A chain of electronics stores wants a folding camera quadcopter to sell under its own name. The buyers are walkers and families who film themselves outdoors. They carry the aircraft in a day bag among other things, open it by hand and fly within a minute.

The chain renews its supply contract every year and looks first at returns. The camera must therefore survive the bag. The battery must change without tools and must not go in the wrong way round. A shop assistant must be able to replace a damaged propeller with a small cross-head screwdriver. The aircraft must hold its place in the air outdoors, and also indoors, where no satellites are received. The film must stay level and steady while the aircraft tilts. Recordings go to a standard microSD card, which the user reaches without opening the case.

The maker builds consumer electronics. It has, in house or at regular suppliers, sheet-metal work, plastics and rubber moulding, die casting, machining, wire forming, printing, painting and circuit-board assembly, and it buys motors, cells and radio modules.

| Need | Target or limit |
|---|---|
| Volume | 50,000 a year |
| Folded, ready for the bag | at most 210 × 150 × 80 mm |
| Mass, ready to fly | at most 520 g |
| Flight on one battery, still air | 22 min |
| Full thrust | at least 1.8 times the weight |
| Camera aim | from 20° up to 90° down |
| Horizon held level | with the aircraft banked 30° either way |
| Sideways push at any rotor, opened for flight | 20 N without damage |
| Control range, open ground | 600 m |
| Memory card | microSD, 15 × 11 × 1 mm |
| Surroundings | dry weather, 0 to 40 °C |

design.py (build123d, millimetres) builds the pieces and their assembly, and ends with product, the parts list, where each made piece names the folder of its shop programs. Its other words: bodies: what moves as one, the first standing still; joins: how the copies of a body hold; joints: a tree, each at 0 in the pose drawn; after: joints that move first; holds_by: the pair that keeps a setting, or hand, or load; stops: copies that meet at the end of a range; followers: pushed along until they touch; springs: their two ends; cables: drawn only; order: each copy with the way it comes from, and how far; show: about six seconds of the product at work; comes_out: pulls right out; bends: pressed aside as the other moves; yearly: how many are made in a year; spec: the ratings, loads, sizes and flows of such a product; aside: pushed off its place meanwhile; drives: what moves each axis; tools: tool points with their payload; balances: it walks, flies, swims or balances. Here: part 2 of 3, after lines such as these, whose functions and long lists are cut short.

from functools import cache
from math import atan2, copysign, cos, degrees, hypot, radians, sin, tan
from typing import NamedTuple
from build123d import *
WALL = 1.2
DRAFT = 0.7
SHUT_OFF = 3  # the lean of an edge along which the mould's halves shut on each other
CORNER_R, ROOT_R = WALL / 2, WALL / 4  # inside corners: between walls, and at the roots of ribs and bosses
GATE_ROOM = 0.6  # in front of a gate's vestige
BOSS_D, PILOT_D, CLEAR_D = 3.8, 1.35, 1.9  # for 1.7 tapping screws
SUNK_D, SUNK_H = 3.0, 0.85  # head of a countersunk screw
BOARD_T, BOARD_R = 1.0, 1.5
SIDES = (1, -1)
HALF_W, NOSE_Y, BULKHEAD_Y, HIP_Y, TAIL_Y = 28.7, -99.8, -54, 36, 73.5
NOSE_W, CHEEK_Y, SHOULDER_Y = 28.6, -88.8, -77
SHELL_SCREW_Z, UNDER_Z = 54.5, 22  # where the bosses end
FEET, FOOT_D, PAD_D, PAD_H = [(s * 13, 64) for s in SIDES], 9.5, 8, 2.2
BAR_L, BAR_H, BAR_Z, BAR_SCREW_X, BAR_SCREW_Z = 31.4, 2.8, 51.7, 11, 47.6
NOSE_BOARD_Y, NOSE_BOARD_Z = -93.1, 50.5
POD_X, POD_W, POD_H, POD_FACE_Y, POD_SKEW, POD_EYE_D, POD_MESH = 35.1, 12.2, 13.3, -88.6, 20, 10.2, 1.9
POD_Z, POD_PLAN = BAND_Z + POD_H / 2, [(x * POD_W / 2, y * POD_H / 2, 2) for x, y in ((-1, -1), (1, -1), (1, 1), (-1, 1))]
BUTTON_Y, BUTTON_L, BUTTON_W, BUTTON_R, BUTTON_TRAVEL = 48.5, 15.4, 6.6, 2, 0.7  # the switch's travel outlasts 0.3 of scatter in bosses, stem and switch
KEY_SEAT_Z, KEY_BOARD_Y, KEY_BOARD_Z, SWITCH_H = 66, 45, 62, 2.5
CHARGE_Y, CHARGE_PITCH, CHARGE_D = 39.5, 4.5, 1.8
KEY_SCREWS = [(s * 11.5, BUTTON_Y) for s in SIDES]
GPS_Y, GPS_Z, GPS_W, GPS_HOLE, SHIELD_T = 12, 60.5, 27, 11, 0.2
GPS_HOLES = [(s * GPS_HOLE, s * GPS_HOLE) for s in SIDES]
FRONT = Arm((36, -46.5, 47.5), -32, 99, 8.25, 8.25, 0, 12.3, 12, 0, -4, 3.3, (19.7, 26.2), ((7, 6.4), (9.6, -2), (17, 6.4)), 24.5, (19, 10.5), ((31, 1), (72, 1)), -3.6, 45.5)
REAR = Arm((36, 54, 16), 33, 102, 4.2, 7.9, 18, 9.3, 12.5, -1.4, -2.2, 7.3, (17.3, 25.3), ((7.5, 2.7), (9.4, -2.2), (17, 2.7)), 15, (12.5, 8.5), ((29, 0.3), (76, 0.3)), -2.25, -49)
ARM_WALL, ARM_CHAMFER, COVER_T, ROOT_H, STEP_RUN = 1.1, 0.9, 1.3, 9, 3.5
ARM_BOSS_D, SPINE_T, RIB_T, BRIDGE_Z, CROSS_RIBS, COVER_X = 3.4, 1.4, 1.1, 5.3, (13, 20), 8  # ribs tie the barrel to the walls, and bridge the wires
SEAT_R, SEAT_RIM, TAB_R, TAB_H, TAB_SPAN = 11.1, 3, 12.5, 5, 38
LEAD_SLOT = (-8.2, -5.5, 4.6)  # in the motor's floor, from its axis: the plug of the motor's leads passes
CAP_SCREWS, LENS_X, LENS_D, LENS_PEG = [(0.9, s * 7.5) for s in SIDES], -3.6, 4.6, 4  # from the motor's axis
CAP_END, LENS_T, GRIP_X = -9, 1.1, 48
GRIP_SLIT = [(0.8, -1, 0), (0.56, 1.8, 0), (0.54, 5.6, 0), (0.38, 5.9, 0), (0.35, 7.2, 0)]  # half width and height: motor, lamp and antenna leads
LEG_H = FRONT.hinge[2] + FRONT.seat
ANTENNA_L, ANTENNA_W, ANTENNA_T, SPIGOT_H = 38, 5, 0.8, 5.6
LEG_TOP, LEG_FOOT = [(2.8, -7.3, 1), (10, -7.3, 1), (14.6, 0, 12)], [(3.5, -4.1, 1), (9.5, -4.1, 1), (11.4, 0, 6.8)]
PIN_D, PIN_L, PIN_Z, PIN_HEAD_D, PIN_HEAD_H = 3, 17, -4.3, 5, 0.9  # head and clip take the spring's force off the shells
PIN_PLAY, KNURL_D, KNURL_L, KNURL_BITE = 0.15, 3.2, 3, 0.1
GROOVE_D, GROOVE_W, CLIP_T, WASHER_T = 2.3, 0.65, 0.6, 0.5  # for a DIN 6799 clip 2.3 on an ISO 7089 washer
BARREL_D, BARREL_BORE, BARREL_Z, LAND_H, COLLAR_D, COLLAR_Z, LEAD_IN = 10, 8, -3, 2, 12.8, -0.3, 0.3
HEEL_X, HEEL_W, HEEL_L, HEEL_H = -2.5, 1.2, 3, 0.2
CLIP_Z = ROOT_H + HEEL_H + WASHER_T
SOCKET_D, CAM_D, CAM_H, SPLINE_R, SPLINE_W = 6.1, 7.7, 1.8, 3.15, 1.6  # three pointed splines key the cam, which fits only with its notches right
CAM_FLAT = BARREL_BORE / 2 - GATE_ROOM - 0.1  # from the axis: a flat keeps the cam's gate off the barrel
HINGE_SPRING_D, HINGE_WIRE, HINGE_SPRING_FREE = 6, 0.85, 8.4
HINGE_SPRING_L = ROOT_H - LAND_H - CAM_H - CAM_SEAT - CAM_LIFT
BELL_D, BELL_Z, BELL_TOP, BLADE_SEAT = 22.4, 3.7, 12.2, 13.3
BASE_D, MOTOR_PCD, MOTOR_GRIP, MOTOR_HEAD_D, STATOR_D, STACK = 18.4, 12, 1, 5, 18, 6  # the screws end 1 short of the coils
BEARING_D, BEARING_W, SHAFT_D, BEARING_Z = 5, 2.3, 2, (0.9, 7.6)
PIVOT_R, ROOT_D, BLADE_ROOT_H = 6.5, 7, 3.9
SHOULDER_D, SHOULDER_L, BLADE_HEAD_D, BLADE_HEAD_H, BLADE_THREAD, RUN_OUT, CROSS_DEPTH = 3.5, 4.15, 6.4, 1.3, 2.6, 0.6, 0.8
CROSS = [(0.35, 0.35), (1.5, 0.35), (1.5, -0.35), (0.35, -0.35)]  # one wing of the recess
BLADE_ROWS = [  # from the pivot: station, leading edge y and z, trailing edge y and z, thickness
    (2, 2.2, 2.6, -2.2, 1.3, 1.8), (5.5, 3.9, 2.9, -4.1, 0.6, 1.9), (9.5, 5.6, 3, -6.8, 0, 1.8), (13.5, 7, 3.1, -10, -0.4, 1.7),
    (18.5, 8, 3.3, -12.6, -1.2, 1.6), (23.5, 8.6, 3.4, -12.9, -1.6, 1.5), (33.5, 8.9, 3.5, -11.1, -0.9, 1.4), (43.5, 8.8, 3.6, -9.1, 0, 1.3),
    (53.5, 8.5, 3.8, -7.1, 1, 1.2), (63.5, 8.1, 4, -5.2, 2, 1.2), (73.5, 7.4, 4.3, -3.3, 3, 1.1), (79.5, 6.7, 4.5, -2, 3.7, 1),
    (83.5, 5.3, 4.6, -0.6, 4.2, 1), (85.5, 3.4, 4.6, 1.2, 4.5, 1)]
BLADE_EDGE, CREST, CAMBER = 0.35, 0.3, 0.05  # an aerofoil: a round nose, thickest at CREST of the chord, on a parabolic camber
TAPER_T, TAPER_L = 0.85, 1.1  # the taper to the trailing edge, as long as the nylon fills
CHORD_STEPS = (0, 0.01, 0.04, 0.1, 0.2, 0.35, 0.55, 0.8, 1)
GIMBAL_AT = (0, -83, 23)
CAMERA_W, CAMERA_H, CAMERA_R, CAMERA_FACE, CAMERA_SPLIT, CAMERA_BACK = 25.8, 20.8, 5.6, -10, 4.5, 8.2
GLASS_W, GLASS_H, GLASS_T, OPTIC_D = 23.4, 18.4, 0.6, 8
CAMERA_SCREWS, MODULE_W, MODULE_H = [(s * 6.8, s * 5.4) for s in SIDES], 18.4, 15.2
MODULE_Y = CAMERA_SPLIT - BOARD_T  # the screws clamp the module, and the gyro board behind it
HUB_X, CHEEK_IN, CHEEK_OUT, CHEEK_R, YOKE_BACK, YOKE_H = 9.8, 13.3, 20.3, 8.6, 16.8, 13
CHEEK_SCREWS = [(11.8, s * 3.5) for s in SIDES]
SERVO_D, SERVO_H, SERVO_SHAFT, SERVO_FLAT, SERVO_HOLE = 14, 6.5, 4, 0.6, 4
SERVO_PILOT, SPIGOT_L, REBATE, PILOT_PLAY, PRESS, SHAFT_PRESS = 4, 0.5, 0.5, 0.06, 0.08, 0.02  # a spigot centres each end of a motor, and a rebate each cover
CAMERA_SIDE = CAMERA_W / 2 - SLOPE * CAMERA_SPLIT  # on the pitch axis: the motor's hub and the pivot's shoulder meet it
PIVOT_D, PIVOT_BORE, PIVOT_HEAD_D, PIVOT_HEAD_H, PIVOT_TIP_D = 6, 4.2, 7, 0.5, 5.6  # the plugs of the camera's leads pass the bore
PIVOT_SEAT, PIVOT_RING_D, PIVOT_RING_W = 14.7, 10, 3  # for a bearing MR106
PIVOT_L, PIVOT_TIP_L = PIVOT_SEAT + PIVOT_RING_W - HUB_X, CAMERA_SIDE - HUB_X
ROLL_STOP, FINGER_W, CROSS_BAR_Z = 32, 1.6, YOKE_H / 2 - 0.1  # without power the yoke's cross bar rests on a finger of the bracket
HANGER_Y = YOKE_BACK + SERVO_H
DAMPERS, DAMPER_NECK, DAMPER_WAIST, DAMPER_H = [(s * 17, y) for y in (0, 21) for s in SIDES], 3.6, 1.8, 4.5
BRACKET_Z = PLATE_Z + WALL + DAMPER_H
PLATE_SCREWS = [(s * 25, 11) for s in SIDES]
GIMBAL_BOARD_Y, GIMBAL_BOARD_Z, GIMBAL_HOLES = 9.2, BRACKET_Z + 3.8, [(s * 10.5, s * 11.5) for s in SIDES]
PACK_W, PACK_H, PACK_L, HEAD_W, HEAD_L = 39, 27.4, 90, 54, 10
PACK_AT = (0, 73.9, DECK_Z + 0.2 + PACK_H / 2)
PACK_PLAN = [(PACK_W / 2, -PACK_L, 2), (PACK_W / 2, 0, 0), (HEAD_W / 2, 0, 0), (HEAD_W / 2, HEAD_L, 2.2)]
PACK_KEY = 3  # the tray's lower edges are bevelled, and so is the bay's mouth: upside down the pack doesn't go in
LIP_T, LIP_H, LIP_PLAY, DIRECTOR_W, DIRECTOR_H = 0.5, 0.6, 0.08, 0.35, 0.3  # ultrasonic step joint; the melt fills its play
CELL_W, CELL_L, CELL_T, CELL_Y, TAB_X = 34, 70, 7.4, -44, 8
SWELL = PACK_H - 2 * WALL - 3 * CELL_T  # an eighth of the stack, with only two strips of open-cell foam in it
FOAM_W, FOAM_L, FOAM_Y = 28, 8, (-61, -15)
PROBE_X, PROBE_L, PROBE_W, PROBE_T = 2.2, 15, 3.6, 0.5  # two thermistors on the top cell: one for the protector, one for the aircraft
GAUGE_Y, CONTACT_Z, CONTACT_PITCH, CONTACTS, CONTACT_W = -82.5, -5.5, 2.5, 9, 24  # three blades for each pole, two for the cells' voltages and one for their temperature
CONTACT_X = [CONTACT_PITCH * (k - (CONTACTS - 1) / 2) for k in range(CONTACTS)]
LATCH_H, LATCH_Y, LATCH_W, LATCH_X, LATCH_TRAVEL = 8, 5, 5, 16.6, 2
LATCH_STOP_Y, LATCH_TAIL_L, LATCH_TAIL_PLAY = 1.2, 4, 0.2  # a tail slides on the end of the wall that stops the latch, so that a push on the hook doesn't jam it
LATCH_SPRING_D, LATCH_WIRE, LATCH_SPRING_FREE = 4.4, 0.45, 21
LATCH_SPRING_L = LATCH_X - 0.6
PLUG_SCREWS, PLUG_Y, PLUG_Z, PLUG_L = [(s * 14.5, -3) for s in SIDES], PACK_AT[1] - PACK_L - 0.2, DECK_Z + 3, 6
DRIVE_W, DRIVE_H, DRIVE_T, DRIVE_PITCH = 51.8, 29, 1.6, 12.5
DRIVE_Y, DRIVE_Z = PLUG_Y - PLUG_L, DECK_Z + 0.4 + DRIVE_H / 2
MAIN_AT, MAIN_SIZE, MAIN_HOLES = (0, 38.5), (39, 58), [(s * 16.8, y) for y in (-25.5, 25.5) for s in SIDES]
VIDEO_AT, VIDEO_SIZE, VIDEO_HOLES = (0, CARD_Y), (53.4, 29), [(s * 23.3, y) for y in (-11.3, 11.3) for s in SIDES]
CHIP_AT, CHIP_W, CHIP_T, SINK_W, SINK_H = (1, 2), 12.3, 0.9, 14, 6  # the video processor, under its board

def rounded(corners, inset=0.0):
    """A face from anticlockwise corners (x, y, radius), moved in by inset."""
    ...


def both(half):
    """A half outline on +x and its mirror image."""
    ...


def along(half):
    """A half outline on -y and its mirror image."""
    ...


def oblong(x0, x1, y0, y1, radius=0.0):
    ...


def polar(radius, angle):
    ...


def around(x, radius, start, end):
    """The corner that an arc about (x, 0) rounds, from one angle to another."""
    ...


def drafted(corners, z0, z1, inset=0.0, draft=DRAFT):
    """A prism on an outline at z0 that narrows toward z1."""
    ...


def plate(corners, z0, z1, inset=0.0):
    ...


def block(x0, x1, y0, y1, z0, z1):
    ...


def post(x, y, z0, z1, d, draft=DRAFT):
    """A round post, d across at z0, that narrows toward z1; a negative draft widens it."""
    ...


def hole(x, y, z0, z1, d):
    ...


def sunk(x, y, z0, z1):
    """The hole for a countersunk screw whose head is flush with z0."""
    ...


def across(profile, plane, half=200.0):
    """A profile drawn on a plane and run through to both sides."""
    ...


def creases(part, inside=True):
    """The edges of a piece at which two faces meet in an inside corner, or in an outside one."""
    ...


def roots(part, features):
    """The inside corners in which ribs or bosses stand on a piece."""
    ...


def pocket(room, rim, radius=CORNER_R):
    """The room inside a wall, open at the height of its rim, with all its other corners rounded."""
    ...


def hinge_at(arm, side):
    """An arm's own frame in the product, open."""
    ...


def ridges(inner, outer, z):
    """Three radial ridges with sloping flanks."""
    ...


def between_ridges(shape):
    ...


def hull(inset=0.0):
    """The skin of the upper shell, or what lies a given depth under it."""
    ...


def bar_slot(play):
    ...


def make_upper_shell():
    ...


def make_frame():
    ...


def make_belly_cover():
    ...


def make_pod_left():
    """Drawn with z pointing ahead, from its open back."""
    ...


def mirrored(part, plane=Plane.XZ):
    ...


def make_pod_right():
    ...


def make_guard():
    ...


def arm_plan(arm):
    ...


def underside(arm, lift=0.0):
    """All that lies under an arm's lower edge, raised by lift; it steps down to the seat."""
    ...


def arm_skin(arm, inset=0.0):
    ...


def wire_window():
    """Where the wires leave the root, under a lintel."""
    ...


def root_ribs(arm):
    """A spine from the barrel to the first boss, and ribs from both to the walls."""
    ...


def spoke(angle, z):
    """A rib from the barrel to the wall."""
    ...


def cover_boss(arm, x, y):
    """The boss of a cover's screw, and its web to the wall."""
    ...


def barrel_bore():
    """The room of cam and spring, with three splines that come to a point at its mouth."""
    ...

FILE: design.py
@cache
def build_arm(arm):
    motor, deck = arm.length, arm.floor - WALL
    recess = [(x, y, 0.6) for x, y in arm.recess]
    with BuildPart() as barrel:
        add(post(0, 0, BARREL_Z, ROOT_H - 0.5, BARREL_D, -DRAFT))
        chamfer(barrel.edges().group_by(Axis.Z)[0], LEAD_IN)
        add(hole(0, 0, ROOT_H - ARM_WALL, ROOT_H - 0.5, BARREL_D + 1.5))
        fillet(creases(barrel.part), ROOT_R)
    with BuildPart() as inner:
        add(post(motor, 0, deck, 20, 2 * SEAT_R - 0.9, -DRAFT))  # motor cup
        add([spoke(45, 0.4), spoke(-45, BRIDGE_Z), *cover_boss(arm, *arm.screws[0])])
        add(drafted(recess, ROOT_H - 3 - ARM_WALL, ROOT_H + 3, -ARM_WALL + 0.1, -DRAFT))
        for x, y in CAP_SCREWS:
            add(drafted(oblong(motor + x - ARM_BOSS_D / 2, motor + x + ARM_BOSS_D / 2, y - copysign(ARM_BOSS_D / 2, y), 2 * y, 1.6), arm.seat + COVER_T, deck + 0.3, draft=-DRAFT))
        add(arm_skin(arm, ARM_WALL / 2), mode=Mode.INTERSECT)
    with BuildPart() as ribs:
        add([*root_ribs(arm), *cover_boss(arm, *arm.screws[1])])
        add(drafted(oblong(GRIP_X, GRIP_X + 0.9, -12, 12), arm.bottom + COVER_T + 0.2, 20, draft=-DRAFT))
        add(arm_skin(arm, ARM_WALL / 2), mode=Mode.INTERSECT)
    with BuildPart() as beam:
        add(arm_skin(arm))
        seam = arm_skin(arm, 0.25)
        add(Plane.YZ * plate(oblong(-20, 20, -9, 20), motor - arm.seam - 0.25, motor - arm.seam + 0.25).cut(Plane.YZ.location.inverse() * seam), mode=Mode.SUBTRACT)
        for s in SIDES:  # the long edges are chamfered as far as the seam
            corner = [(s * (arm.half - ARM_CHAMFER - 1), arm.top + 1, 0), (s * (arm.half + 1), arm.top - ARM_CHAMFER - 1, 0), (s * (arm.half + 1), arm.top + 1, 0)]
            add(Plane.YZ * plate(corner[::s], arm.step[0] - STEP_RUN, motor - arm.seam), mode=Mode.SUBTRACT)
        if arm is FRONT:  # tab over the leg
            fan = [(motor + 5, 0, 0), (motor + polar(9, TAB_SPAN)[0], -polar(9, TAB_SPAN)[1], 0), (motor + 16, -16 * tan(radians(TAB_SPAN)), 0)]
            tab = post(motor, 0, arm.seat - 0.5, arm.seat + TAB_H, 2 * TAB_R) & drafted(along(fan), arm.seat - 0.5, arm.seat + TAB_H + 1)
            add(tab.solid().fillet(0.6, tab.edges().filter_by(GeomType.CIRCLE).group_by(Axis.Z)[-1]))
        add(arm_skin(arm, ARM_WALL), mode=Mode.SUBTRACT)
        add(underside(arm), mode=Mode.SUBTRACT)
        add(wire_window(), mode=Mode.SUBTRACT)
        add(ribs.part)
        fillet(roots(beam.part, ribs.solids()), ROOT_R)
        add([inner.part, barrel.part])
        slit = [(arm.lane + y, z) for y, z, _ in both(GRIP_SLIT)]  # wedges the wires, so that folding doesn't pull at their solder
        add(across(slit, Plane.YZ.offset(GRIP_X + 0.45), 1.5) & arm_skin(arm, ARM_WALL), mode=Mode.SUBTRACT)
        add(plate(oblong(HEEL_X - HEEL_W / 2, HEEL_X + HEEL_W / 2, -HEEL_L / 2, HEEL_L / 2, 0.5), ROOT_H - 0.5, ROOT_H + HEEL_H))
        add(drafted(recess, ROOT_H - 3, ROOT_H + 5, draft=-DRAFT), mode=Mode.SUBTRACT)
        add(barrel_bore(), mode=Mode.SUBTRACT)
        # motor seat: three M2 on a circle of 12, the shaft's clip, and the leads
        add(pocket(post(motor, 0, arm.floor, 20, BASE_D + 0.5, -DRAFT), 20, 0.25), mode=Mode.SUBTRACT)
        with BuildSketch(Plane.XY.offset(deck)):
            with Locations((motor, 0)):
                Circle(2.3)
                with PolarLocations(MOTOR_PCD / 2, 3):
                    Circle(1.1)
            add(rounded(oblong(motor + LEAD_SLOT[0], motor + LEAD_SLOT[1], -LEAD_SLOT[2], LEAD_SLOT[2], 0.6)))
        extrude(amount=WALL, mode=Mode.SUBTRACT)
        with BuildSketch(Plane.XY.offset(deck)):  # spot faces, so that the screws bite one diameter deep
            with Locations((motor, 0)), PolarLocations(MOTOR_PCD / 2, 3):
                Circle(MOTOR_HEAD_D / 2 + 0.1)
        extrude(amount=WALL - MOTOR_GRIP, mode=Mode.SUBTRACT)
        pilots = [(x, y, arm.bottom + COVER_T, 5) for x, y in arm.screws] + [(motor + x, y, arm.seat + COVER_T, 4.4) for x, y in CAP_SCREWS]
        add([hole(x, y, z, z + depth, PILOT_D) for x, y, z, depth in pilots], mode=Mode.SUBTRACT)
    return beam.part


def make_front_arm_left():
    return build_arm(FRONT)


def make_front_arm_right():
    return mirrored(build_arm(FRONT))


def make_rear_arm_right():
    return build_arm(REAR)


def make_rear_arm_left():
    return mirrored(build_arm(REAR))


@cache
def build_cover(arm):
    end = arm.length + (CAP_END - 0.1 if arm is FRONT else SEAT_R)
    with BuildPart() as cover:
        add(plate(arm_plan(arm), -6, 3, ARM_WALL + 0.2))
        add(underside(arm, COVER_T), mode=Mode.INTERSECT)
        add(underside(arm), mode=Mode.SUBTRACT)
        add(block(COVER_X, end, -20, 20, -9, 9), mode=Mode.INTERSECT)
        for x, y in arm.screws:
            add(sunk(x, y, arm.bottom, arm.bottom + COVER_T), mode=Mode.SUBTRACT)
        if arm is FRONT:  # notch for the gate of the leg
            add(plate(oblong(end - GATE_ROOM, end + 1, -2.5, 2.5, 0.5), -9, 9), mode=Mode.SUBTRACT)
        else:
            for x, y in CAP_SCREWS:
                add(sunk(arm.length + x, y, arm.seat, arm.seat + COVER_T), mode=Mode.SUBTRACT)
            add(hole(arm.length + LENS_X, 0, arm.seat, arm.seat + COVER_T, LENS_D + 0.1), mode=Mode.SUBTRACT)
    return cover.part


def make_front_cover_left():
    return build_cover(FRONT)


def make_front_cover_right():
    return mirrored(build_cover(FRONT))


def make_rear_cover_right():
    return build_cover(REAR)


def make_rear_cover_left():
    return mirrored(build_cover(REAR))


def leg_skin(inset, top):
    """The leg's taper, from its foot up to top."""
    with BuildPart() as skin:
        loft([Pos(0, 0, inset - LEG_H) * rounded(along(LEG_FOOT), inset), Pos(0, 0, top) * rounded(along(LEG_TOP), inset)], ruled=True)
    return skin.part


@cache
def make_leg():
    """Its origin is the motor's axis at the underside of the seat."""
    with BuildPart() as spigot:  # reaches into the seat, and takes a knock at the foot off the screws
        add(drafted(along(LEG_TOP), 0, SPIGOT_H))
        add(drafted(along(LEG_TOP), 0, SPIGOT_H, ARM_WALL, -DRAFT), mode=Mode.SUBTRACT)
        add(post(0, 0, -0.5, SPIGOT_H + 1, 2 * (SEAT_R - ARM_WALL - 0.12)), mode=Mode.INTERSECT)
        add(drafted(oblong(0, 9, -5.2, 5.2), SPIGOT_H / 2, SPIGOT_H + 1, draft=-DRAFT), mode=Mode.SUBTRACT)  # for the antenna's lead
    with BuildPart() as leg:
        add(leg_skin(0, 0))
        fillet(leg.edges().group_by(Axis.Z)[0], 0.6)
        add(plate(arm_plan(FRONT), 0, COVER_T, ARM_WALL + 0.2).translate((-FRONT.length, 0, 0)) & block(CAP_END, 3.8, -20, 20, 0, 9))  # cap of the seat
        add(leg_skin(ARM_WALL, 0), mode=Mode.SUBTRACT)
        add(spigot.part)
        for x, y in CAP_SCREWS:
            add(sunk(x, y, 0, COVER_T), mode=Mode.SUBTRACT)
        add(hole(LENS_X, 0, 0, COVER_T, LENS_D + 0.1), mode=Mode.SUBTRACT)
    return leg.part


def make_lens():
    with BuildPart() as lens:
        with BuildSketch():
            RectangleRounded(6.6, 11, 2)
        extrude(amount=LENS_T)
        add(hole(0, 0, -COVER_T - 0.3, 0, LENS_D))
        fillet(lens.edges().group_by(Axis.Z)[0], 0.6)
        add(hole(0, 0, -0.2, LENS_T, LENS_D - 2.2), mode=Mode.SUBTRACT)
        add([hole(0, s * LENS_PEG, LENS_T, LENS_T + BOARD_T + 0.2, 1.3) for s in SIDES])
    return lens.part


def make_hinge_pin():
    """Its origin is under the head; the collar there is knurled."""
    r, head, neck, groove = PIN_D / 2, PIN_HEAD_D / 2, GROOVE_D / 2, CLIP_Z + CLIP_T - PIN_Z
    with BuildPart() as pin:
        with BuildSketch(Plane.XZ):
            Polygon((0, -PIN_HEAD_H), (head - 0.2, -PIN_HEAD_H), (head, 0.2 - PIN_HEAD_H), (head, 0), (KNURL_D / 2, 0), (KNURL_D / 2, KNURL_L), (r, KNURL_L + 0.3), (r, groove - GROOVE_W), (neck, groove - GROOVE_W), (neck, groove), (r, groove),
                    (r, PIN_L - 0.4), (r - 0.4, PIN_L), (0, PIN_L), align=None)
        revolve(axis=Axis.Z)
    return pin.part


def make_hinge_cam():
    with BuildPart() as cam:
        with BuildSketch():
            Circle(CAM_D / 2)
            Circle((PIN_D + PIN_PLAY) / 2, mode=Mode.SUBTRACT)
        extrude(amount=CAM_H)
        add(ridges(0.5, CAM_D, 0), mode=Mode.SUBTRACT)
        add(between_ridges(block(SPLINE_R - 0.05, CAM_D, -SPLINE_W / 2, SPLINE_W / 2, 0, CAM_H)), mode=Mode.SUBTRACT)
        add(block(CAM_FLAT, CAM_D, -CAM_D, CAM_D, 0, CAM_H), mode=Mode.SUBTRACT)
    return cam.part


def coil(outer, wire, length):
    with BuildPart() as spring:
        with BuildSketch():
            Circle(outer / 2)
            Circle(outer / 2 - wire, mode=Mode.SUBTRACT)
        extrude(amount=length)
    return spring.part


def make_hinge_spring():
    return coil(HINGE_SPRING_D, HINGE_WIRE, HINGE_SPRING_L)


# ---- Rotors

def camber_line(row, side):
    """Points across a blade's station, from the leading edge: its back (1), its face (-1) or between them (0)."""
    x, y0, z0, y1, z1, thick = row
    taper = max(1 - TAPER_L / (y0 - y1), 0.7)
    section = [(t * taper, thick * (1 - (1 - t / CREST)**4)**0.5 if t < CREST else thick - (thick - TAPER_T) * ((t - CREST) / (1 - CREST))**2) for t in CHORD_STEPS]
    return [Vector(x, y0 + (y1 - y0) * t, z0 + (z1 - z0) * t + 4 * CAMBER * (y0 - y1) * t * (1 - t) + side * depth / 2) for t, depth in [*section, (1, BLADE_EDGE)]]


@cache
def make_blade_ccw():
    sections = []
    for row in BLADE_ROWS:
        back, face = camber_line(row, 1), camber_line(row, -1)
        skins = [Edge.make_spline(line[:-1], [(0, 0, side), line[-2] - line[-3]], parameters=[t**0.5 for t in CHORD_STEPS]) for line, side in ((back, 1), (face, -1))]  # they meet in a round nose
        sections.append(Face(Wire([*skins, *Wire.make_polygon([back[-2], back[-1], face[-1], face[-2]], close=False).edges()])))
    with BuildPart() as blade:
        loft(sections)
        add([post(0, 0, BLADE_ROOT_H / 2, z, ROOT_D) for z in (0, BLADE_ROOT_H)])
        add(hole(0, 0, 0, BLADE_ROOT_H, SHOULDER_D + 0.2), mode=Mode.SUBTRACT)
    return blade.part


def make_blade_cw():
    return mirrored(make_blade_ccw())


def cross(size=1.0):
    """The outline of a cross recess."""
    return [(size * (x * c - y * s), size * (x * s + y * c)) for c, s in ((1, 0), (0, 1), (-1, 0), (0, -1)) for x, y in CROSS[:0:-1]]


def make_blade_screw():
    """Its origin is the shoulder's end, which seats on the bell."""
    top, r = SHOULDER_L + BLADE_HEAD_H, BLADE_HEAD_D / 2
    with BuildPart() as screw:
        with BuildSketch(Plane.XZ):
            Polygon((0, -BLADE_THREAD), (1, -BLADE_THREAD), (1, 0), (SHOULDER_D / 2, 0), (SHOULDER_D / 2, SHOULDER_L), (r, SHOULDER_L), (r, top - 0.3), (r - 0.3, top), (0, top), align=None)
        revolve(axis=Axis.Z)
        with BuildSketch(Plane.XY.offset(top)):
            Polygon(*cross(), align=None)
        extrude(amount=-CROSS_DEPTH, mode=Mode.SUBTRACT)
    return screw.part


def make_motor_base():
    with BuildPart() as base:
        with BuildSketch():
            Circle(BASE_D / 2)
            with PolarLocations(BASE_D / 2 - 1.4, 3, 60):
                Circle(3.2, mode=Mode.SUBTRACT)
            with PolarLocations(MOTOR_PCD / 2, 3):
                Circle(1, mode=Mode.SUBTRACT)
        extrude(amount=2.1)
        add(hole(0, 0, 0, BEARING_Z[1] + BEARING_W, 7))
        add([hole(0, 0, 0, BEARING_Z[0] + BEARING_W, BEARING_D), hole(0, 0, 0, 10, 4.2), hole(0, 0, BEARING_Z[1], 10, BEARING_D)], mode=Mode.SUBTRACT)
    return base.part


@cache
def make_motor_stator():
    with BuildPart() as stator:
        with BuildSketch(Plane.XY.offset(BELL_Z)):
            Circle(STATOR_D / 2)
            Circle(STATOR_D / 2 - 0.7, mode=Mode.SUBTRACT)
            with PolarLocations(STATOR_D / 2, 12, 15):
                Rectangle(3, 1, mode=Mode.SUBTRACT)
            with PolarLocations(6.4, 12):
                Rectangle(4.2, 1.2)
            Circle(4.6)
            Circle(3.5, mode=Mode.SUBTRACT)
        extrude(amount=STACK)
    return stator.part


def make_motor_windings():
    with BuildPart() as windings:
        with BuildSketch(Plane.XY.offset(BELL_Z - 0.7)):
            with PolarLocations(6.4, 12):
                Trapezoid(3.8, 3.4, 77, rotation=90)
        extrude(amount=STACK + 1.3)
        add(hole(0, 0, BELL_Z - 0.7, BELL_Z - 0.1, 10.4).cut(hole(0, 0, 0, 9, 9.4)))  # star point and crossovers
        add(make_motor_stator(), mode=Mode.SUBTRACT)
    return windings.part


def make_motor_bell():
    r, spokes = BELL_D / 2, BLADE_SEAT - BLADE_THREAD - 0.1
    with BuildPart() as bell:
        with BuildSketch(Plane.XZ):
            Polygon((r - 0.8, BELL_Z), (r, BELL_Z), (r, BELL_TOP - 0.5), (r - 0.5, BELL_TOP), (r - 2.2, BELL_TOP), (r - 2.2, spokes), (r - 0.8, spokes), align=None)
        revolve(axis=Axis.Z)
        with BuildSketch(Plane.XY.offset(spokes)):
            Circle(3.6)
            Rectangle(2 * r - 3, 3.4)
            with PolarLocations(r / 2, 2, 90):
                Rectangle(r - 2, 1.8)
        extrude(amount=BELL_TOP - spokes - 0.3)
        with BuildSketch(Plane.XY.offset(BELL_Z)):  # 14 magnets
            with PolarLocations(STATOR_D / 2 + 0.9, 14):
                Rectangle(1.3, 3.6)
        extrude(amount=STACK)
        for s in SIDES:
            add(hole(s * PIVOT_R, 0, spokes, BLADE_SEAT, 5.4))
            add([hole(s * PIVOT_R, 0, spokes, BLADE_SEAT, 2), hole(s * PIVOT_R, 0, BLADE_SEAT - RUN_OUT, BLADE_SEAT, 2.1)], mode=Mode.SUBTRACT)
        add([hole(0, 0, 0.1, BELL_TOP + 0.2, SHAFT_D), hole(0, 0, BEARING_Z[1] + BEARING_W, spokes, 2.8), hole(0, 0, BEARING_Z[0] - 0.4, BEARING_Z[0], 2.9)])  # shaft, its shoulder and its clip
    return bell.part


def ring(bore, outside, width):
    return coil(outside, (outside - bore) / 2, width)


# ---- Nose and top fittings

def make_light_bar():
    """Drawn where it sits: a bar that follows the nose, on a flange that lies against the wall's inside."""
    with BuildPart() as bar:
        add(bar_slot(0) & hull())
        flange = block(-BAR_L / 2 - 1.2, BAR_L / 2 + 1.2, NOSE_Y, NOSE_BOARD_Y, BAR_SCREW_Z - 2.2, BAR_Z + BAR_H / 2 + 1.2) & hull(WALL + 0.03)
        add(flange)
        add(hull(2 * WALL), mode=Mode.SUBTRACT)
        for s in SIDES:
            add(Plane.XZ * post(s * BAR_SCREW_X, BAR_SCREW_Z, -NOSE_BOARD_Y, 97.2, BOSS_D, -DRAFT))
            add(Plane.XZ * hole(s * BAR_SCREW_X, BAR_SCREW_Z, -NOSE_BOARD_Y, -NOSE_BOARD_Y + 4.1, PILOT_D), mode=Mode.SUBTRACT)
    return bar.part


def make_button():
    """Its origin is the flange's upper face."""
    with BuildPart() as button:
        with BuildSketch():
            RectangleRounded(BUTTON_L, BUTTON_W, BUTTON_R)
        extrude(amount=2.7, taper=1)
        fillet(button.edges().group_by(Axis.Z)[-1], 0.4)
        with BuildSketch():
            RectangleRounded(BUTTON_L + 2, BUTTON_W + 2, BUTTON_R + 1)
        extrude(amount=-1)
        with BuildSketch(Plane.XY.offset(-1)):
            RectangleRounded(BUTTON_L - 2.2, BUTTON_W - 2.2, 1)
        extrude(amount=2.6, taper=1, mode=Mode.SUBTRACT)
        add(post(0, 0, KEY_BOARD_Z + SWITCH_H - KEY_SEAT_Z, 1.7, 2, -DRAFT))  # stem
    return button.part


def make_light_guide():
    """Its origin is the plate's upper face."""
    with BuildPart() as guide:
        with BuildSketch():
            RectangleRounded(20, 3.6, 0.6)
        extrude(amount=-1.1)
        with BuildSketch():
            with GridLocations(CHARGE_PITCH, 1, 4, 1):
                Circle(CHARGE_D / 2)
        extrude(amount=2.15)
        add([block(s * 8.6, s * 9.7, -1.2, 1.2, KEY_BOARD_Z - KEY_SEAT_Z, -1) for s in SIDES])  # feet on the board
    return guide.part


def make_switch_body():
    with BuildPart() as body:
        add(block(-2.35, 2.35, -1.75, 1.75, 0, 1.5))
        add(hole(0, 0, 1 - BUTTON_TRAVEL, 1.5, 2.3), mode=Mode.SUBTRACT)
    return body.part


def make_switch_plunger():
    with BuildPart() as plunger:
        add(hole(0, 0, 1, SWITCH_H, 2.2))
    return plunger.part


def card(width, length, holes, thickness=BOARD_T, d=2.0, radius=2.0):
    """A flat card with its screw holes."""
    with BuildPart() as board:
        with BuildSketch():
            RectangleRounded(width, length, radius)
            if holes:
                with Locations(*holes):
                    Circle(d / 2, mode=Mode.SUBTRACT)
        extrude(amount=thickness)
    return board.part


BOARDS = {  # width, length, holes, their size, and thickness
    "main": (*MAIN_SIZE, MAIN_HOLES, 2, BOARD_T), "video": (*VIDEO_SIZE, VIDEO_HOLES, 2, BOARD_T), "drive": (DRIVE_W, DRIVE_H, [], 2, DRIVE_T),
    "gimbal": (27, 29, GIMBAL_HOLES, 2, BOARD_T), "gyro": (MODULE_W, MODULE_H, [(-x, y) for x, y in CAMERA_SCREWS], 2, BOARD_T),
    "key": (29, 22, [(x, y - KEY_BOARD_Y) for x, y in KEY_SCREWS], 2, BOARD_T), "nose": (34, 11, [(s * BAR_SCREW_X, BAR_SCREW_Z - NOSE_BOARD_Z) for s in SIDES], 2, BOARD_T),
    "lamp": (7, 11.4, [(0, s * LENS_PEG) for s in SIDES], 1.4, BOARD_T), "gauge": (PACK_W - 5.8, PACK_H - 2.6, [], 2, BOARD_T)}
SOCKETS = {  # on each board: x, y and the way that the mouth faces
    "drive": {**{name: (DRIVE_PITCH * k, 10, 90) for name, k in (("front left", 1.5), ("front right", -1.5), ("rear left", 0.5), ("rear right", -0.5))}, "main": (0, -11.1, 270)},
    "main": {"front left": (-16.1, -18, 180), "front right": (16.1, -18, 0), "rear left": (-16.1, 18, 180), "rear right": (16.1, 18, 0),
             "satellite": (-16.1, 2.5, 180), "key": (16.1, 2.5, 0), "drive": (5.5, -25.6, 270), "video": (-8.5, -25.6, 270), "antenna": (-9.5, 14, 180)},
    "video": {"main": (15, 11.1, 90), "gimbal": (10.8, -11.1, 270), "nose": (17.8, -11.1, 270), "camera": (CHIP_AT[0], -10.5, 270), "antenna": (-15, -9.5, 270)},
    "gimbal": {"video": (-8.7, 11.1, 90), "roll": (1.6, 11.1, 90), "pitch": (10.1, 2, 0), "gyro": (-11, 3.8, 180)},
    "gyro": {"gimbal": (2.5, 3, 0)}, "key": {"main": (-1.5, -3.5, 180)}, "nose": {"video": (4, 2, 0)}}


def make_board(name):
    width, length, holes, d, thickness = BOARDS[name]
    return card(width, length, holes, thickness, d, BOARD_R)


def make_gps_module():
    with BuildPart() as module:
        add(card(GPS_W, GPS_W, GPS_HOLES).translate((0, 0, -BOARD_T)))
        add(plate(oblong(-9, 9, -9, 9, 2.5), 0, 4))  # ceramic patch
        add(hole(0, 1.5, 4, 4.4, 2))
        add(block(9.3, GPS_W / 2, 0, 8, 0, 2.9))  # socket
    return module.part


def make_shield():
    return card(GPS_W + 2, GPS_W + 2, GPS_HOLES, SHIELD_T)


def make_flow_module():
    with BuildPart() as module:
        add([block(-6, 6, -6, 6, 0, 2), block(-4, 4, -4, 4, 2, 6), hole(0, 0, 6, 9.8, 6.8)])
        add(post(0, 0, 9.8, 9.2, 4.4, 45), mode=Mode.SUBTRACT)
    return module.part


def make_antenna():
    with BuildPart() as antenna:
        add(block(0, ANTENNA_T, -ANTENNA_W / 2, ANTENNA_W / 2, 0, ANTENNA_L))
    return antenna.part


def make_video_processor():
    return card(CHIP_W, CHIP_W, [], CHIP_T, radius=0.2)


def make_heat_sink():
    with BuildPart() as sink:
        add(block(-SINK_W / 2, SINK_W / 2, -SINK_W / 2, SINK_W / 2, 0, 1.4))
        with BuildSketch(Plane.XY.offset(1.4)):
            with GridLocations((SINK_W - 0.8) / 5, 1, 6, 1):
                Rectangle(0.8, SINK_W)
        extrude(amount=SINK_H - 1.4)
    return sink.part


def make_belly_pad():
    with BuildPart() as pad:
        add(post(0, 0, 0, -PAD_H, PAD_D, 16))
    return pad.part

# ---- Battery

def pack_keys(depth):
    """All that lies outside the tray's two bevels, or up to a depth under them."""
    x, z, reach = PACK_W / 2 + 5, -PACK_H / 2 - 5, PACK_KEY + 10 + depth * 2**0.5
    key = across([(x - reach, z), (x, z), (x, z + reach)], Plane.XZ.offset(PACK_L / 2 + 1 - max(depth, 0)), PACK_L / 2 + 1)
    return [key, key.mirror(Plane.YZ)]


def rim_band(outer, inner, z0, z1):
    """A band round the pack's joint, between two depths under its skin."""
    return plate(both(PACK_PLAN), z0, z1, outer).cut(plate(both(PACK_PLAN), z0, z1, inner))


def pack_windows(lid):
    """The notches for the latches' buttons and hooks, and in the tray for the socket."""
    notch = lambda x0, x1, y0, y1, sill: drafted(oblong(x0, x1, y0, y1), sill, 1, draft=-SHUT_OFF)
    spans = ((HEAD_W / 2, LATCH_Y - LATCH_W / 2 - 0.12, LATCH_Y + LATCH_W / 2 + 0.12), (PACK_W / 2, -6.8, -1.7))
    latches = [notch(s * (LATCH_X + 0.5), s * x, y0, y1, -LATCH_H / 2 - 0.12) for s in SIDES for x, y0, y1 in spans]
    return latches if lid else [*latches, notch(-CONTACT_W / 2 - 0.2, CONTACT_W / 2 + 0.2, -PACK_L, -PACK_L + 3, CONTACT_Z - 4.2)]


@cache
def build_pack_half(lid, director=False):
    """Half the case, drawn below the joint; the lid is turned over. The tray's lip stands in the lid's step."""
    z, w = -PACK_H / 2, PACK_W / 2
    with BuildPart() as room:
        add(drafted(both(PACK_PLAN), 0, z + WALL, WALL))
        if not lid:
            add(pack_keys(WALL), mode=Mode.SUBTRACT)
        fillet([e for e in creases(room.part, False) if e.center().Z < -1], CORNER_R)
    with BuildPart() as case:
        add(drafted(both(PACK_PLAN), 0, z))
        chamfer(case.edges().group_by(Axis.Z)[0], 0.6)
        add(room.part, mode=Mode.SUBTRACT)
        for x in (-w + 0.6, -LATCH_X + LATCH_TRAVEL + 0.6, 0, LATCH_X - LATCH_TRAVEL - 0.6, w - 0.6):  # walls that guide and stop the latches
            add(drafted(oblong(x - 0.5, x + 0.5, 0.5 if abs(x) > LATCH_X else LATCH_STOP_Y, HEAD_L - 0.6), 0, z + 0.6, draft=-DRAFT))
        for s in SIDES:
            for y in (GAUGE_Y - 1.1, GAUGE_Y + BOARD_T + 0.1):  # slot of the board
                add(block(s * 14.5, s * (w - 0.7), y, y + 1, z + 0.6, z + WALL + 2.5))
            add(drafted(oblong(s * 6, s * 13, CELL_Y + CELL_L / 2 + 0.4, CELL_Y + CELL_L / 2 + 1.4), -2, z + 0.6, draft=-DRAFT))  # end stops, which keep the cells off the board in a crash
            add(drafted(oblong(s * 12.5, s * (w - 0.7), CELL_Y - CELL_L / 2 - 1.45, CELL_Y - CELL_L / 2 - 0.45), -LIP_H - 0.4, z + 0.6, draft=-DRAFT))
        fillet([e for e in creases(case.part) if not (LATCH_X < abs(e.center().X) < w - 1 and e.center().Y > 0)], ROOT_R)  # but not the faces that stop the latches
        if lid:
            add(rim_band(WALL - LIP_T - LIP_PLAY * director, WALL + 0.3, -LIP_H - 0.1, 0), mode=Mode.SUBTRACT)
        else:
            add(rim_band(WALL - LIP_T, WALL, 0, LIP_H))
            add(pack_keys(0), mode=Mode.SUBTRACT)
        if director:  # a ridge of 60 degrees on the lid's land, which the weld melts flat
            foot, flank = (WALL - LIP_T - LIP_PLAY - DIRECTOR_W) / 2, degrees(atan2(DIRECTOR_W / 2 - 0.02, DIRECTOR_H))
            add(drafted(both(PACK_PLAN), 0, DIRECTOR_H, foot, flank).cut(drafted(both(PACK_PLAN), 0, DIRECTOR_H, foot + DIRECTOR_W, -flank), block(-CONTACT_W / 2 - 0.7, CONTACT_W / 2 + 0.7, -PACK_L, -PACK_L + 3, 0, 1)))
        add(pack_windows(lid), mode=Mode.SUBTRACT)
        for s in SIDES:
            add(drafted(oblong(s * 8, s * LATCH_X, LATCH_Y - 1.4, LATCH_Y + 1.4), -1.6, 1, draft=-DRAFT), mode=Mode.SUBTRACT)
            add(Plane.YZ * hole(LATCH_Y, 0, s * 8, s * LATCH_X, LATCH_SPRING_D + 0.4), mode=Mode.SUBTRACT)
    return case.part


def make_battery_tray():
    return build_pack_half(False)


def make_battery_lid():
    """As welded; it is moulded with its energy director."""
    return build_pack_half(True)


def make_latch():
    """The left latch: button, stem, guiding tail and hook, with a lead-in of 32 degrees."""
    y0, y1, wall, tip = LATCH_Y - LATCH_W / 2, LATCH_Y + LATCH_W / 2, PACK_W / 2 - WALL - 0.03, HEAD_W / 2 + LATCH_TRAVEL + 0.3
    plan = [(LATCH_X, -6.5, 0.4), (wall + 0.6, -6.5, 0.4), (wall + 3.1, -2.5, 0), (wall + 3.1, -2, 0), (wall, -2, 0), (wall, y0, 0), (tip, y0, 0.6), (tip, y1, 0.6), (LATCH_X, y1, 0.4)]
    end, face = LATCH_X - LATCH_TAIL_L, LATCH_STOP_Y - LATCH_TAIL_PLAY
    tail = [(LATCH_X, face, 0), (end, face, 0.4), (end, face - WALL, 0.4), (LATCH_X, face - WALL, ROOT_R)]
    with BuildPart() as latch:
        add([drafted(plan + tail, 0, s * LATCH_H / 2) for s in SIDES])
        for cored in (oblong(LATCH_X + 1.6, tip - 1.8, y0 + 1.5, y1 - 1.5, 0.5), oblong(LATCH_X + 1.2, LATCH_X + 2.5, -4.8, -3.1, 0.5)):
            add([drafted(cored, s * LATCH_H / 2, s * 0.7) for s in SIDES], mode=Mode.SUBTRACT)
        add(block(LATCH_X - 1.8, LATCH_X + 0.5, LATCH_Y - 1.1, LATCH_Y + 1.1, -1.1, 1.1))  # spigot of the spring
    return latch.part


def make_latch_spring():
    return coil(LATCH_SPRING_D, LATCH_WIRE, LATCH_SPRING_L)


def make_cell():
    with BuildPart() as cell:
        with BuildSketch(Plane.XZ):
            RectangleRounded(CELL_W, CELL_T, 2.5)
        extrude(amount=CELL_L / 2, both=True)
        add([block(s * TAB_X - 3, s * TAB_X + 3, GAUGE_Y + BOARD_T - CELL_Y, -CELL_L / 2, -0.15, 0.15) for s in SIDES])  # tabs
    return cell.part


def make_foam_pad():
    return card(FOAM_W, FOAM_L, [], SWELL + 0.1)


def make_thermistor():
    """A film probe; its origin is the end that is soldered."""
    with BuildPart() as probe:
        add(block(-PROBE_W / 2, PROBE_W / 2, 0, PROBE_L, 0, PROBE_T))
    return probe.part


def contacts(y0, y1, play):
    return [block(x - 0.3 - play, x + 0.3 + play, y0, y1, -2.2 - play, 2.2 + play) for x in CONTACT_X]


def make_battery_socket():
    with BuildPart() as socket:
        add(block(-CONTACT_W / 2, CONTACT_W / 2, -PACK_L, GAUGE_Y, -4, 4))
        add(contacts(-PACK_L, GAUGE_Y - 1.5, 0.02), mode=Mode.SUBTRACT)
    return socket.part


def make_battery_plug():
    """Its origin is the middle of the blades' roots; its back is soldered to the drive board, and its flange takes the pack's push."""
    foot, reach = PLUG_Z - PACK_AT[2] - CONTACT_Z, PLUG_SCREWS[0][0] + 2.3
    with BuildPart() as plug:
        add(block(-CONTACT_W / 2, CONTACT_W / 2, -PLUG_L, 0, foot, 4))
        add(plate(oblong(-reach, reach, -PLUG_L, 0, 1.5), foot, foot + 1.3))
        add(contacts(0, 5, 0))
        add([hole(x, y, foot, foot + 2, 2) for x, y in PLUG_SCREWS], mode=Mode.SUBTRACT)
    return plug.part


# ---- Gimbal

FRONTWARD = Plane.XZ  # its z points to the nose, its y up
LEFTWARD = Plane.YZ  # its z points to the left, its x aft


def camera_plan(grow=0.0):
    return oblong(-CAMERA_W / 2 - grow, CAMERA_W / 2 + grow, -CAMERA_H / 2 - grow, CAMERA_H / 2 + grow, CAMERA_R + grow)


def flatted(z0, z1, d):
    """The gimbal motor's shaft."""
    return hole(0, 0, z0, z1, d) & block(-2, SERVO_FLAT + d / 2 - 1, -2, 2, z0, z1)


def hub_holes(reach):
    """The camera's two hubs: the motor's shaft is pressed into one, the pivot into the other, each over a lead-in."""
    shaft = flatted(HUB_X - 0.5, reach, 2 - SHAFT_PRESS).fuse(post(0, 0, CAMERA_SIDE + 0.1, CAMERA_SIDE - 0.6, 2.7, 45), hole(0, 0, CAMERA_SIDE + 0.1, reach, 2.7))
    pivot = hole(0, 0, 0.5 - HUB_X, -reach, PIVOT_TIP_D - PRESS)
    return [LEFTWARD * shaft, LEFTWARD * pivot]


@cache
def make_camera_front():
    """Drawn with z pointing ahead from the pitch axis."""
    face, rim = -CAMERA_FACE, -CAMERA_SPLIT
    with BuildPart() as front:
        add(drafted(camera_plan(), rim, face))
        chamfer(front.edges().group_by(Axis.Z)[-1], 0.35)
        add(drafted(camera_plan(), rim, face - GLASS_T - WALL, WALL), mode=Mode.SUBTRACT)
        add(plate(oblong(-GLASS_W / 2, GLASS_W / 2, -GLASS_H / 2, GLASS_H / 2, CAMERA_R - 1), face - GLASS_T, face, -0.1), mode=Mode.SUBTRACT)
        add(post(0, 0, face - GLASS_T, face - GLASS_T - WALL, OPTIC_D + 2.6, 42), mode=Mode.SUBTRACT)
        for s, half in ((1, 3), (-1, 4.2)):  # hubs
            add(drafted(oblong(s * HUB_X, s * 12, -half, half), rim, face - 1.2, draft=-DRAFT))
        add(hub_holes(14), mode=Mode.SUBTRACT)
        for x, y in CAMERA_SCREWS:
            add(post(x, y, BOARD_T - MODULE_Y, face - 1.2, BOSS_D - 0.3, -DRAFT))
            add(hole(x, y, rim, 5.2 - MODULE_Y + BOARD_T, PILOT_D), mode=Mode.SUBTRACT)
    return front.part


def make_camera_back():
    rim, back = -CAMERA_SPLIT, -CAMERA_BACK
    with BuildPart() as cover:
        add(drafted(camera_plan(), rim, back, draft=22))
        add(drafted(camera_plan(), rim, back + WALL, 1.3, 22), mode=Mode.SUBTRACT)
        for x, y in CAMERA_SCREWS:
            add(post(x, y, rim, back + 0.5, BOSS_D, -DRAFT))
            add(sunk(x, y, back, rim), mode=Mode.SUBTRACT)
        for s in SIDES:  # tongues that line it up
            add(drafted(oblong(-0.7, 0.7, s * 7.8, s * 10), back + 0.5, rim) & drafted(camera_plan(), rim, back, 0.6, 22))
            add(block(-0.6, 0.6, s * 7.9, s * (CAMERA_H / 2 - WALL - 0.1), rim - 0.1, rim + 1.2))
    return cover.part


def make_camera_module():
    with BuildPart() as module:
        add(card(MODULE_W, MODULE_H, CAMERA_SCREWS).translate((0, 0, -MODULE_Y)))
        add([block(-4.6, 4.6, -4.6, 4.6, BOARD_T - MODULE_Y, 1.5), hole(0, 0, 1.5, 9, OPTIC_D)])
        add(block(-8, -5.2, -3.2, 7, BOARD_T - MODULE_Y, BOARD_T - MODULE_Y + 1.5))  # socket of the lead
        add([post(0, 0, 9, 8.4, 6.4, 55), hole(0, 0, 8.1, 9, 3)], mode=Mode.SUBTRACT)
    return module.part


def make_camera_glass():
    return card(GLASS_W, GLASS_H, [], GLASS_T, radius=CAMERA_R - 1)


def cheek_plan():
    """A cheek of the yoke from the side: x runs aft from the pitch axis."""
    return along([around(0, CHEEK_R, 180, 295), ((CHEEK_R - YOKE_H / 2 * cos(radians(25))) / sin(radians(25)), -YOKE_H / 2, 4), (YOKE_BACK, -YOKE_H / 2, 1.2)])


def yoke_gap(reach):
    """The gap between the cheeks, which opens toward the front."""
    return across([(s * (CHEEK_IN - 0.01 * y), y) for s, y in ((1, -40), (1, 40), (-1, 40), (-1, -40))], Plane.XY, reach)


@cache
def make_yoke():
    with BuildPart() as yoke:
        for s in SIDES:
            add(LEFTWARD * drafted(cheek_plan(), s * (CHEEK_IN - 0.3), s * (CHEEK_OUT + REBATE)))
            add(LEFTWARD * drafted(cheek_plan(), s * (CHEEK_OUT + REBATE), s * PIVOT_SEAT, WALL), mode=Mode.SUBTRACT)
            for x, y in CHEEK_SCREWS:
                add(LEFTWARD * drafted(oblong(x - BOSS_D / 2, YOKE_BACK - 0.6, y - copysign(BOSS_D / 2, y), copysign(YOKE_H / 2 - 0.5, y), 1.2), s * CHEEK_OUT, s * (PIVOT_SEAT - 0.3), draft=-DRAFT))
                add(LEFTWARD * hole(x, y, s * CHEEK_OUT, s * (CHEEK_OUT - 4.4), PILOT_D), mode=Mode.SUBTRACT)
            add(LEFTWARD * drafted(oblong(YOKE_BACK - 3, YOKE_BACK + 1, -1.2, 1.2), s * 16.5, s * 22, draft=-DRAFT), mode=Mode.SUBTRACT)  # wires
        add(yoke_gap(12), mode=Mode.SUBTRACT)
        add(block(-CHEEK_IN - 0.5, CHEEK_IN + 0.5, YOKE_BACK - 3, YOKE_BACK - 0.02, -CROSS_BAR_Z, CROSS_BAR_Z))  # cross bar
        add(block(-CHEEK_IN + 0.6, CHEEK_IN - 0.6, YOKE_BACK - 3, YOKE_BACK - 1.4, -YOKE_H / 2 + 1.3, YOKE_H / 2 - 1.3), mode=Mode.SUBTRACT)
        add([block(s * 6.2, s * 7.3, YOKE_BACK - 4, YOKE_BACK - 1, -YOKE_H / 2 + 0.3, YOKE_H / 2 - 0.3) for s in SIDES])  # stop the camera at 109 degrees when it has no power
        add(LEFTWARD * hole(0, 0, 12, 16, SERVO_D + 0.5), mode=Mode.SUBTRACT)
        mouth = -PIVOT_SEAT - PIVOT_RING_W
        add(LEFTWARD * post(0, 0, mouth, -PIVOT_SEAT + 0.3, PIVOT_RING_D + 2 * WALL, -DRAFT))  # seat of the bearing
        seat = [hole(0, 0, mouth, -PIVOT_SEAT, PIVOT_RING_D - PRESS), post(0, 0, mouth, mouth + 1, PIVOT_RING_D + 2 * LEAD_IN - PRESS, 45), hole(0, 0, -16, -12, PIVOT_RING_D - 1.2)]
        add([LEFTWARD * h for h in seat], mode=Mode.SUBTRACT)
        add(FRONTWARD * hole(0, 0, -YOKE_BACK, 0, SERVO_PILOT + PILOT_PLAY), mode=Mode.SUBTRACT)
        for s in SIDES:
            add([FRONTWARD * h for h in sunk(s * SERVO_HOLE, 0, 1.4 - YOKE_BACK, -YOKE_BACK)], mode=Mode.SUBTRACT)
    return yoke.part


def build_cheek_cover(motor):
    """Its inner face steps into the cheek; a spigot on it centres the motor, or two posts back the bearing."""
    with BuildPart() as cover:
        add(plate(cheek_plan(), REBATE, COVER_T, 0.1))
        fillet(cover.edges().group_by(Axis.Z)[-1], 0.5)
        add(plate(cheek_plan(), 0, REBATE, WALL + PILOT_PLAY / 2))
        for x, y in CHEEK_SCREWS + ([(s * SERVO_HOLE, 0) for s in SIDES] if motor else []):
            add(sunk(x, y, COVER_T, 0), mode=Mode.SUBTRACT)
        if motor:
            add(hole(0, 0, 0, 0.05 - SPIGOT_L, SERVO_PILOT - PILOT_PLAY))
        else:
            add([block(-1, 1, s * (PIVOT_RING_D / 2 - 0.6), s * (PIVOT_RING_D / 2 + 0.5), PIVOT_SEAT + PIVOT_RING_W - CHEEK_OUT, 0) for s in SIDES])
    return cover.part


def make_motor_cover():
    return build_cheek_cover(True)


def make_pivot_cover():
    return build_cheek_cover(False)


def make_pivot():
    """Its origin is under the head; the tip is knurled."""
    r, tip, step = PIVOT_D / 2, PIVOT_TIP_D / 2, PIVOT_L - PIVOT_TIP_L
    with BuildPart() as pivot:
        with BuildSketch(Plane.XZ):
            Polygon((PIVOT_BORE / 2, -PIVOT_HEAD_H), (PIVOT_HEAD_D / 2, -PIVOT_HEAD_H), (PIVOT_HEAD_D / 2, 0), (r, 0), (r, step), (tip, step), (tip, PIVOT_L - LEAD_IN), (tip - LEAD_IN, PIVOT_L), (PIVOT_BORE / 2, PIVOT_L), align=None)
        revolve(axis=Axis.Z)
    return pivot.part


def make_gimbal_stator():
    with BuildPart() as stator:
        add([hole(0, 0, 0, 2.2, SERVO_D), hole(0, 0, 2.2, 4.1, SERVO_D - 2.4)])
        add([hole(0, 0, 0, SPIGOT_L, SERVO_PILOT), hole(0, 0, SPIGOT_L, 5, 2.06), *(hole(0, s * SERVO_HOLE, 0, 2.2, 1.6) for s in SIDES)], mode=Mode.SUBTRACT)
    return stator.part


def make_gimbal_rotor():
    with BuildPart() as rotor:
        add(hole(0, 0, 2.4, SERVO_H, SERVO_D))
        add([hole(0, 0, 2.4, 4.2, SERVO_D - 2), *(hole(s * SERVO_HOLE, 0, 4.2, SERVO_H, 1.6) for s in SIDES)], mode=Mode.SUBTRACT)
        add([hole(0, 0, SPIGOT_L + 0.2, SERVO_H, 2), hole(0, 0, SERVO_H, CHEEK_OUT - CAMERA_SIDE, SERVO_PILOT), flatted(SERVO_H, SERVO_H + SERVO_SHAFT, 2)])
    return rotor.part


@cache
def make_gimbal_bracket():
    y0, y1, top = HANGER_Y, HANGER_Y + 1.4, BRACKET_Z + WALL
    with BuildPart() as bracket:
        add(plate(oblong(-21.2, 21.2, -4.2, HANGER_Y + 3.4, 3.5), BRACKET_Z, top))
        add(drafted(oblong(-8.5, 8.5, y0 - 0.45 - SPIGOT_L, y1 + 0.45), BRACKET_Z, 8.5, draft=1.1))
        add(FRONTWARD * plate([(-8, -8, 8), (8, -8, 8), (8, 8.6, 0), (-8, 8.6, 0)], -y1, -y0))
        tip = (CROSS_BAR_Z + (FINGER_W / 2 - 0.25) * sin(radians(ROLL_STOP))) / cos(radians(ROLL_STOP))
        add(drafted(oblong(-FINGER_W / 2, FINGER_W / 2, YOKE_BACK - 2.8, y1 - 0.4), BRACKET_Z, tip))
        add(FRONTWARD * hole(0, 0, -y0, SPIGOT_L - 0.05 - y0, SERVO_PILOT - PILOT_PLAY))
        for s in SIDES:  # gussets
            add(drafted(oblong(s * 6.4, s * 7.9, y0 - 5, y0), BRACKET_Z, 15) & across([(y0 + 1, 15), (y0 + 1, top), (y0 - 5.5, top), (y0 - 0.3, 15)], LEFTWARD))
            add([FRONTWARD * h for h in sunk(0, s * SERVO_HOLE, -y1, -y0)], mode=Mode.SUBTRACT)
        add([hole(x, y, BRACKET_Z, top, DAMPER_NECK) for x, y in DAMPERS], mode=Mode.SUBTRACT)
        for x, y in GIMBAL_HOLES:
            add(hole(x, y + GIMBAL_BOARD_Y, top, GIMBAL_BOARD_Z, BOSS_D))
            add(hole(x, y + GIMBAL_BOARD_Y, BRACKET_Z, GIMBAL_BOARD_Z, PILOT_D), mode=Mode.SUBTRACT)
        add(plate(oblong(-6, 6, 1, 13, 2), BRACKET_Z, top), mode=Mode.SUBTRACT)
    return bracket.part


def make_damper_plate():
    plan = both([(21.8, -7, 3), (21.8, 6, 1), (27.8, 8, 2), (27.8, 14, 2), (21.8, 16, 1), (21.8, 25.6, 3), (12.6, 25.6, 3), (12.6, -2.5, 2)])
    with BuildPart() as carrier:
        add(plate(plan, 0, WALL))
        add([*(hole(x, y, 0, WALL, DAMPER_NECK) for x, y in DAMPERS), *(hole(x, y, 0, WALL, 2) for x, y in PLATE_SCREWS)], mode=Mode.SUBTRACT)
    return carrier.part


def make_damper():
    """Its waist, in silicone of 30 Shore A, tunes the gimbal to 50 Hz; the rotors hover at 107."""
    h, neck, waist = DAMPER_H / 2, DAMPER_NECK / 2, DAMPER_WAIST / 2
    half = [(waist, 1.1), (2.8, h - 0.6), (2.8, h), (neck, h), (neck, h + WALL), (2.5, h + WALL), (2.5, h + WALL + 0.4), (1.2, h + WALL + 1.2), (0, h + WALL + 1.2)]
    with BuildPart() as damper:
        with BuildSketch(Plane.XZ):
            Polygon(*[(r, -z) for r, z in reversed(half)], *half, align=None)
        revolve(axis=Axis.Z)
    return damper.part


# ---- Standard parts

def screw(d, length, head, height, sunk_head=False, point=1.36):
    """A cross-recessed screw; a countersunk one has its origin at the top of the head."""
    r, tip = d / 2, max(d / 2 - point * 0.52, 0.15) if point > 1 else d / 2 - point
    crown = [(r, -0.2 - (head - d) / 2), (head / 2, -0.2), (head / 2, 0), (0, 0)] if sunk_head else [(r, 0), (head / 2, 0), (head / 2, height * 0.52), (head * 0.32, height), (0, height)]
    with BuildPart() as part:
        with BuildSketch(Plane.XZ):
            Polygon((0, -length), (tip, -length), (r, point - length), *crown, align=None)
        revolve(axis=Axis.Z)
        with BuildSketch(Plane.XY.offset(0 if sunk_head else height)):
            Polygon(*cross(head / 5.2), align=None)
        extrude(amount=-0.5, mode=Mode.SUBTRACT)
    return part.part


def make_hinge_clip():
    with BuildPart() as clip:
        with BuildSketch():
            Circle(3)
            Circle(GROOVE_D / 2, mode=Mode.SUBTRACT)
            Polygon((0, -0.97), (0.7, -0.97), (3.2, -1.6), (3.2, 1.6), (0.7, 0.97), (0, 0.97), align=None, mode=Mode.SUBTRACT)
        extrude(amount=CLIP_T)
    return clip.part


# ---- Places

ARMS = [(FRONT, 1), (FRONT, -1), (REAR, 1), (REAR, -1)]
NAMES = ["front left", "front right", "rear left", "rear right"]
OVER = Rot(180, 0, 0)
HINGES = [hinge_at(arm, side) for arm, side in ARMS]
MOTORS = [at * Pos(arm.length, 0, arm.floor) for at, (arm, side) in zip(HINGES, ARMS)]
SEATS = [at * Pos(arm.length, 0, arm.seat) for at, (arm, side) in zip(HINGES, ARMS)]
ROTORS = [Location(at.position, (0, 0, arm.rotor if side > 0 else 180 - arm.rotor)) for at, (arm, side) in zip(MOTORS, ARMS)]
BLADES = [[at * Rot(0, 0, turn) * Pos(PIVOT_R, 0, BLADE_SEAT) for turn in (0, 180)] for at in ROTORS]
LENSES = [at * Pos(LENS_X, 0, COVER_T) for at in SEATS]
GIMBAL, PACK = Pos(GIMBAL_AT), Pos(PACK_AT)
CAMERA = GIMBAL * FRONTWARD.location
SERVOS = [GIMBAL * Pos(0, HANGER_Y, 0) * FRONTWARD.location, GIMBAL * Plane((CHEEK_OUT, 0, 0), x_dir=(0, 0, 1), z_dir=(-1, 0, 0)).location]
CHEEKS = [GIMBAL * Plane((s * CHEEK_OUT, 0, 0), x_dir=(0, 1, 0), z_dir=(s, 0, 0)).location for s in SIDES]
PIVOT = GIMBAL * Pos(-PIVOT_SEAT - PIVOT_RING_W, 0, 0) * LEFTWARD.location
GYRO_BOARD = GIMBAL * Plane((0, MODULE_Y, 0), x_dir=(-1, 0, 0), z_dir=(0, 1, 0)).location
DRIVE_BOARD = Pos(0, DRIVE_Y, DRIVE_Z) * FRONTWARD.location
MAIN_BOARD = Pos(*MAIN_AT, UNDER_Z) * Rot(0, 180, 0)
VIDEO_BOARD = Pos(*VIDEO_AT, UNDER_Z - BOARD_T)
CHIP = VIDEO_BOARD * Pos(*CHIP_AT, 0) * OVER
ANTENNA = Pos(LEG_FOOT[0][0] + ARM_WALL, 0, ARM_WALL - LEG_H) * Rot(0, degrees(atan2(LEG_TOP[0][0] - LEG_FOOT[0][0], LEG_H - ARM_WALL)), 0) * Pos(0, 0, 1.5)  # on the leg's flat wall
KEY_BOARD = Pos(0, KEY_BOARD_Y, KEY_BOARD_Z - BOARD_T)
NOSE_BOARD = Pos(0, NOSE_BOARD_Y + BOARD_T, NOSE_BOARD_Z) * FRONTWARD.location
GIMBAL_BOARD = GIMBAL * Pos(0, GIMBAL_BOARD_Y, GIMBAL_BOARD_Z)
GAUGE_BOARD = PACK * Pos(0, GAUGE_Y + BOARD_T, 0) * FRONTWARD.location
PLUG = Pos(0, PLUG_Y, PACK_AT[2] + CONTACT_Z)
CELLS_Z = [-PACK_H / 2 + WALL + CELL_T * (k + 0.5) for k in range(3)]
STACK_Z = CELLS_Z[2] + CELL_T / 2

if __name__ == "__main__":
    tapping5, tapping4 = screw(1.7, 5, 3.2, 1.41), screw(1.7, 4.5, 3.2, 1.41)
    sunk5, sunk10, sunk3 = screw(1.7, 5, SUNK_D, 0, True), screw(1.7, 10, SUNK_D, 0, True), screw(1.6, 3, SUNK_D, 0, True, 0.19)
    motor_screw, blade_screw, pin, cam, spring, lens = screw(2, 3, MOTOR_HEAD_D, 1.2, point=0.24), make_blade_screw(), make_hinge_pin(), make_hinge_cam(), make_hinge_spring(), make_lens()
    base, windings, bell, outer, inner = make_motor_base(), make_motor_windings(), make_motor_bell(), ring(3.6, BEARING_D, BEARING_W), ring(SHAFT_D, 3.5, BEARING_W)
    ccw, cw, lamp_board, damper, cell, latch, latch_spring = make_blade_ccw(), make_blade_cw(), make_board("lamp"), make_damper(), make_cell(), make_latch(), make_latch_spring()
    servo_stator, servo_rotor, pad, antenna, clip = make_gimbal_stator(), make_gimbal_rotor(), make_belly_pad(), make_antenna(), make_hinge_clip()
    washer, foam, thermistor = ring(3.2, 7, WASHER_T), make_foam_pad(), make_thermistor()
    assembly = Compound(children=[
        Location() * make_frame(),  # Frame-1
        Location() * make_upper_shell(),  # Upper shell-1
        Location() * make_belly_cover(),  # Belly cover-1
        Location() * make_guard(),  # Guard-1
        Location() * make_light_bar(),  # Light bar-1
        Pos(POD_X, SHOULDER_Y, POD_Z) * FRONTWARD.location * make_pod_left(),  # Left pod-1
        Pos(-POD_X, SHOULDER_Y, POD_Z) * FRONTWARD.location * make_pod_right(),  # Right pod-1
        Pos(0, BUTTON_Y, KEY_SEAT_Z) * make_button(),  # Button-1
        Pos(0, CHARGE_Y, KEY_SEAT_Z) * make_light_guide(),  # Light guide-1
        Pos(0, BUTTON_Y, KEY_BOARD_Z) * make_switch_body(),  # Switch body-1
        Pos(0, BUTTON_Y, KEY_BOARD_Z) * make_switch_plunger(),  # Switch plunger-1
        KEY_BOARD * make_board("key"),  # Key board-1
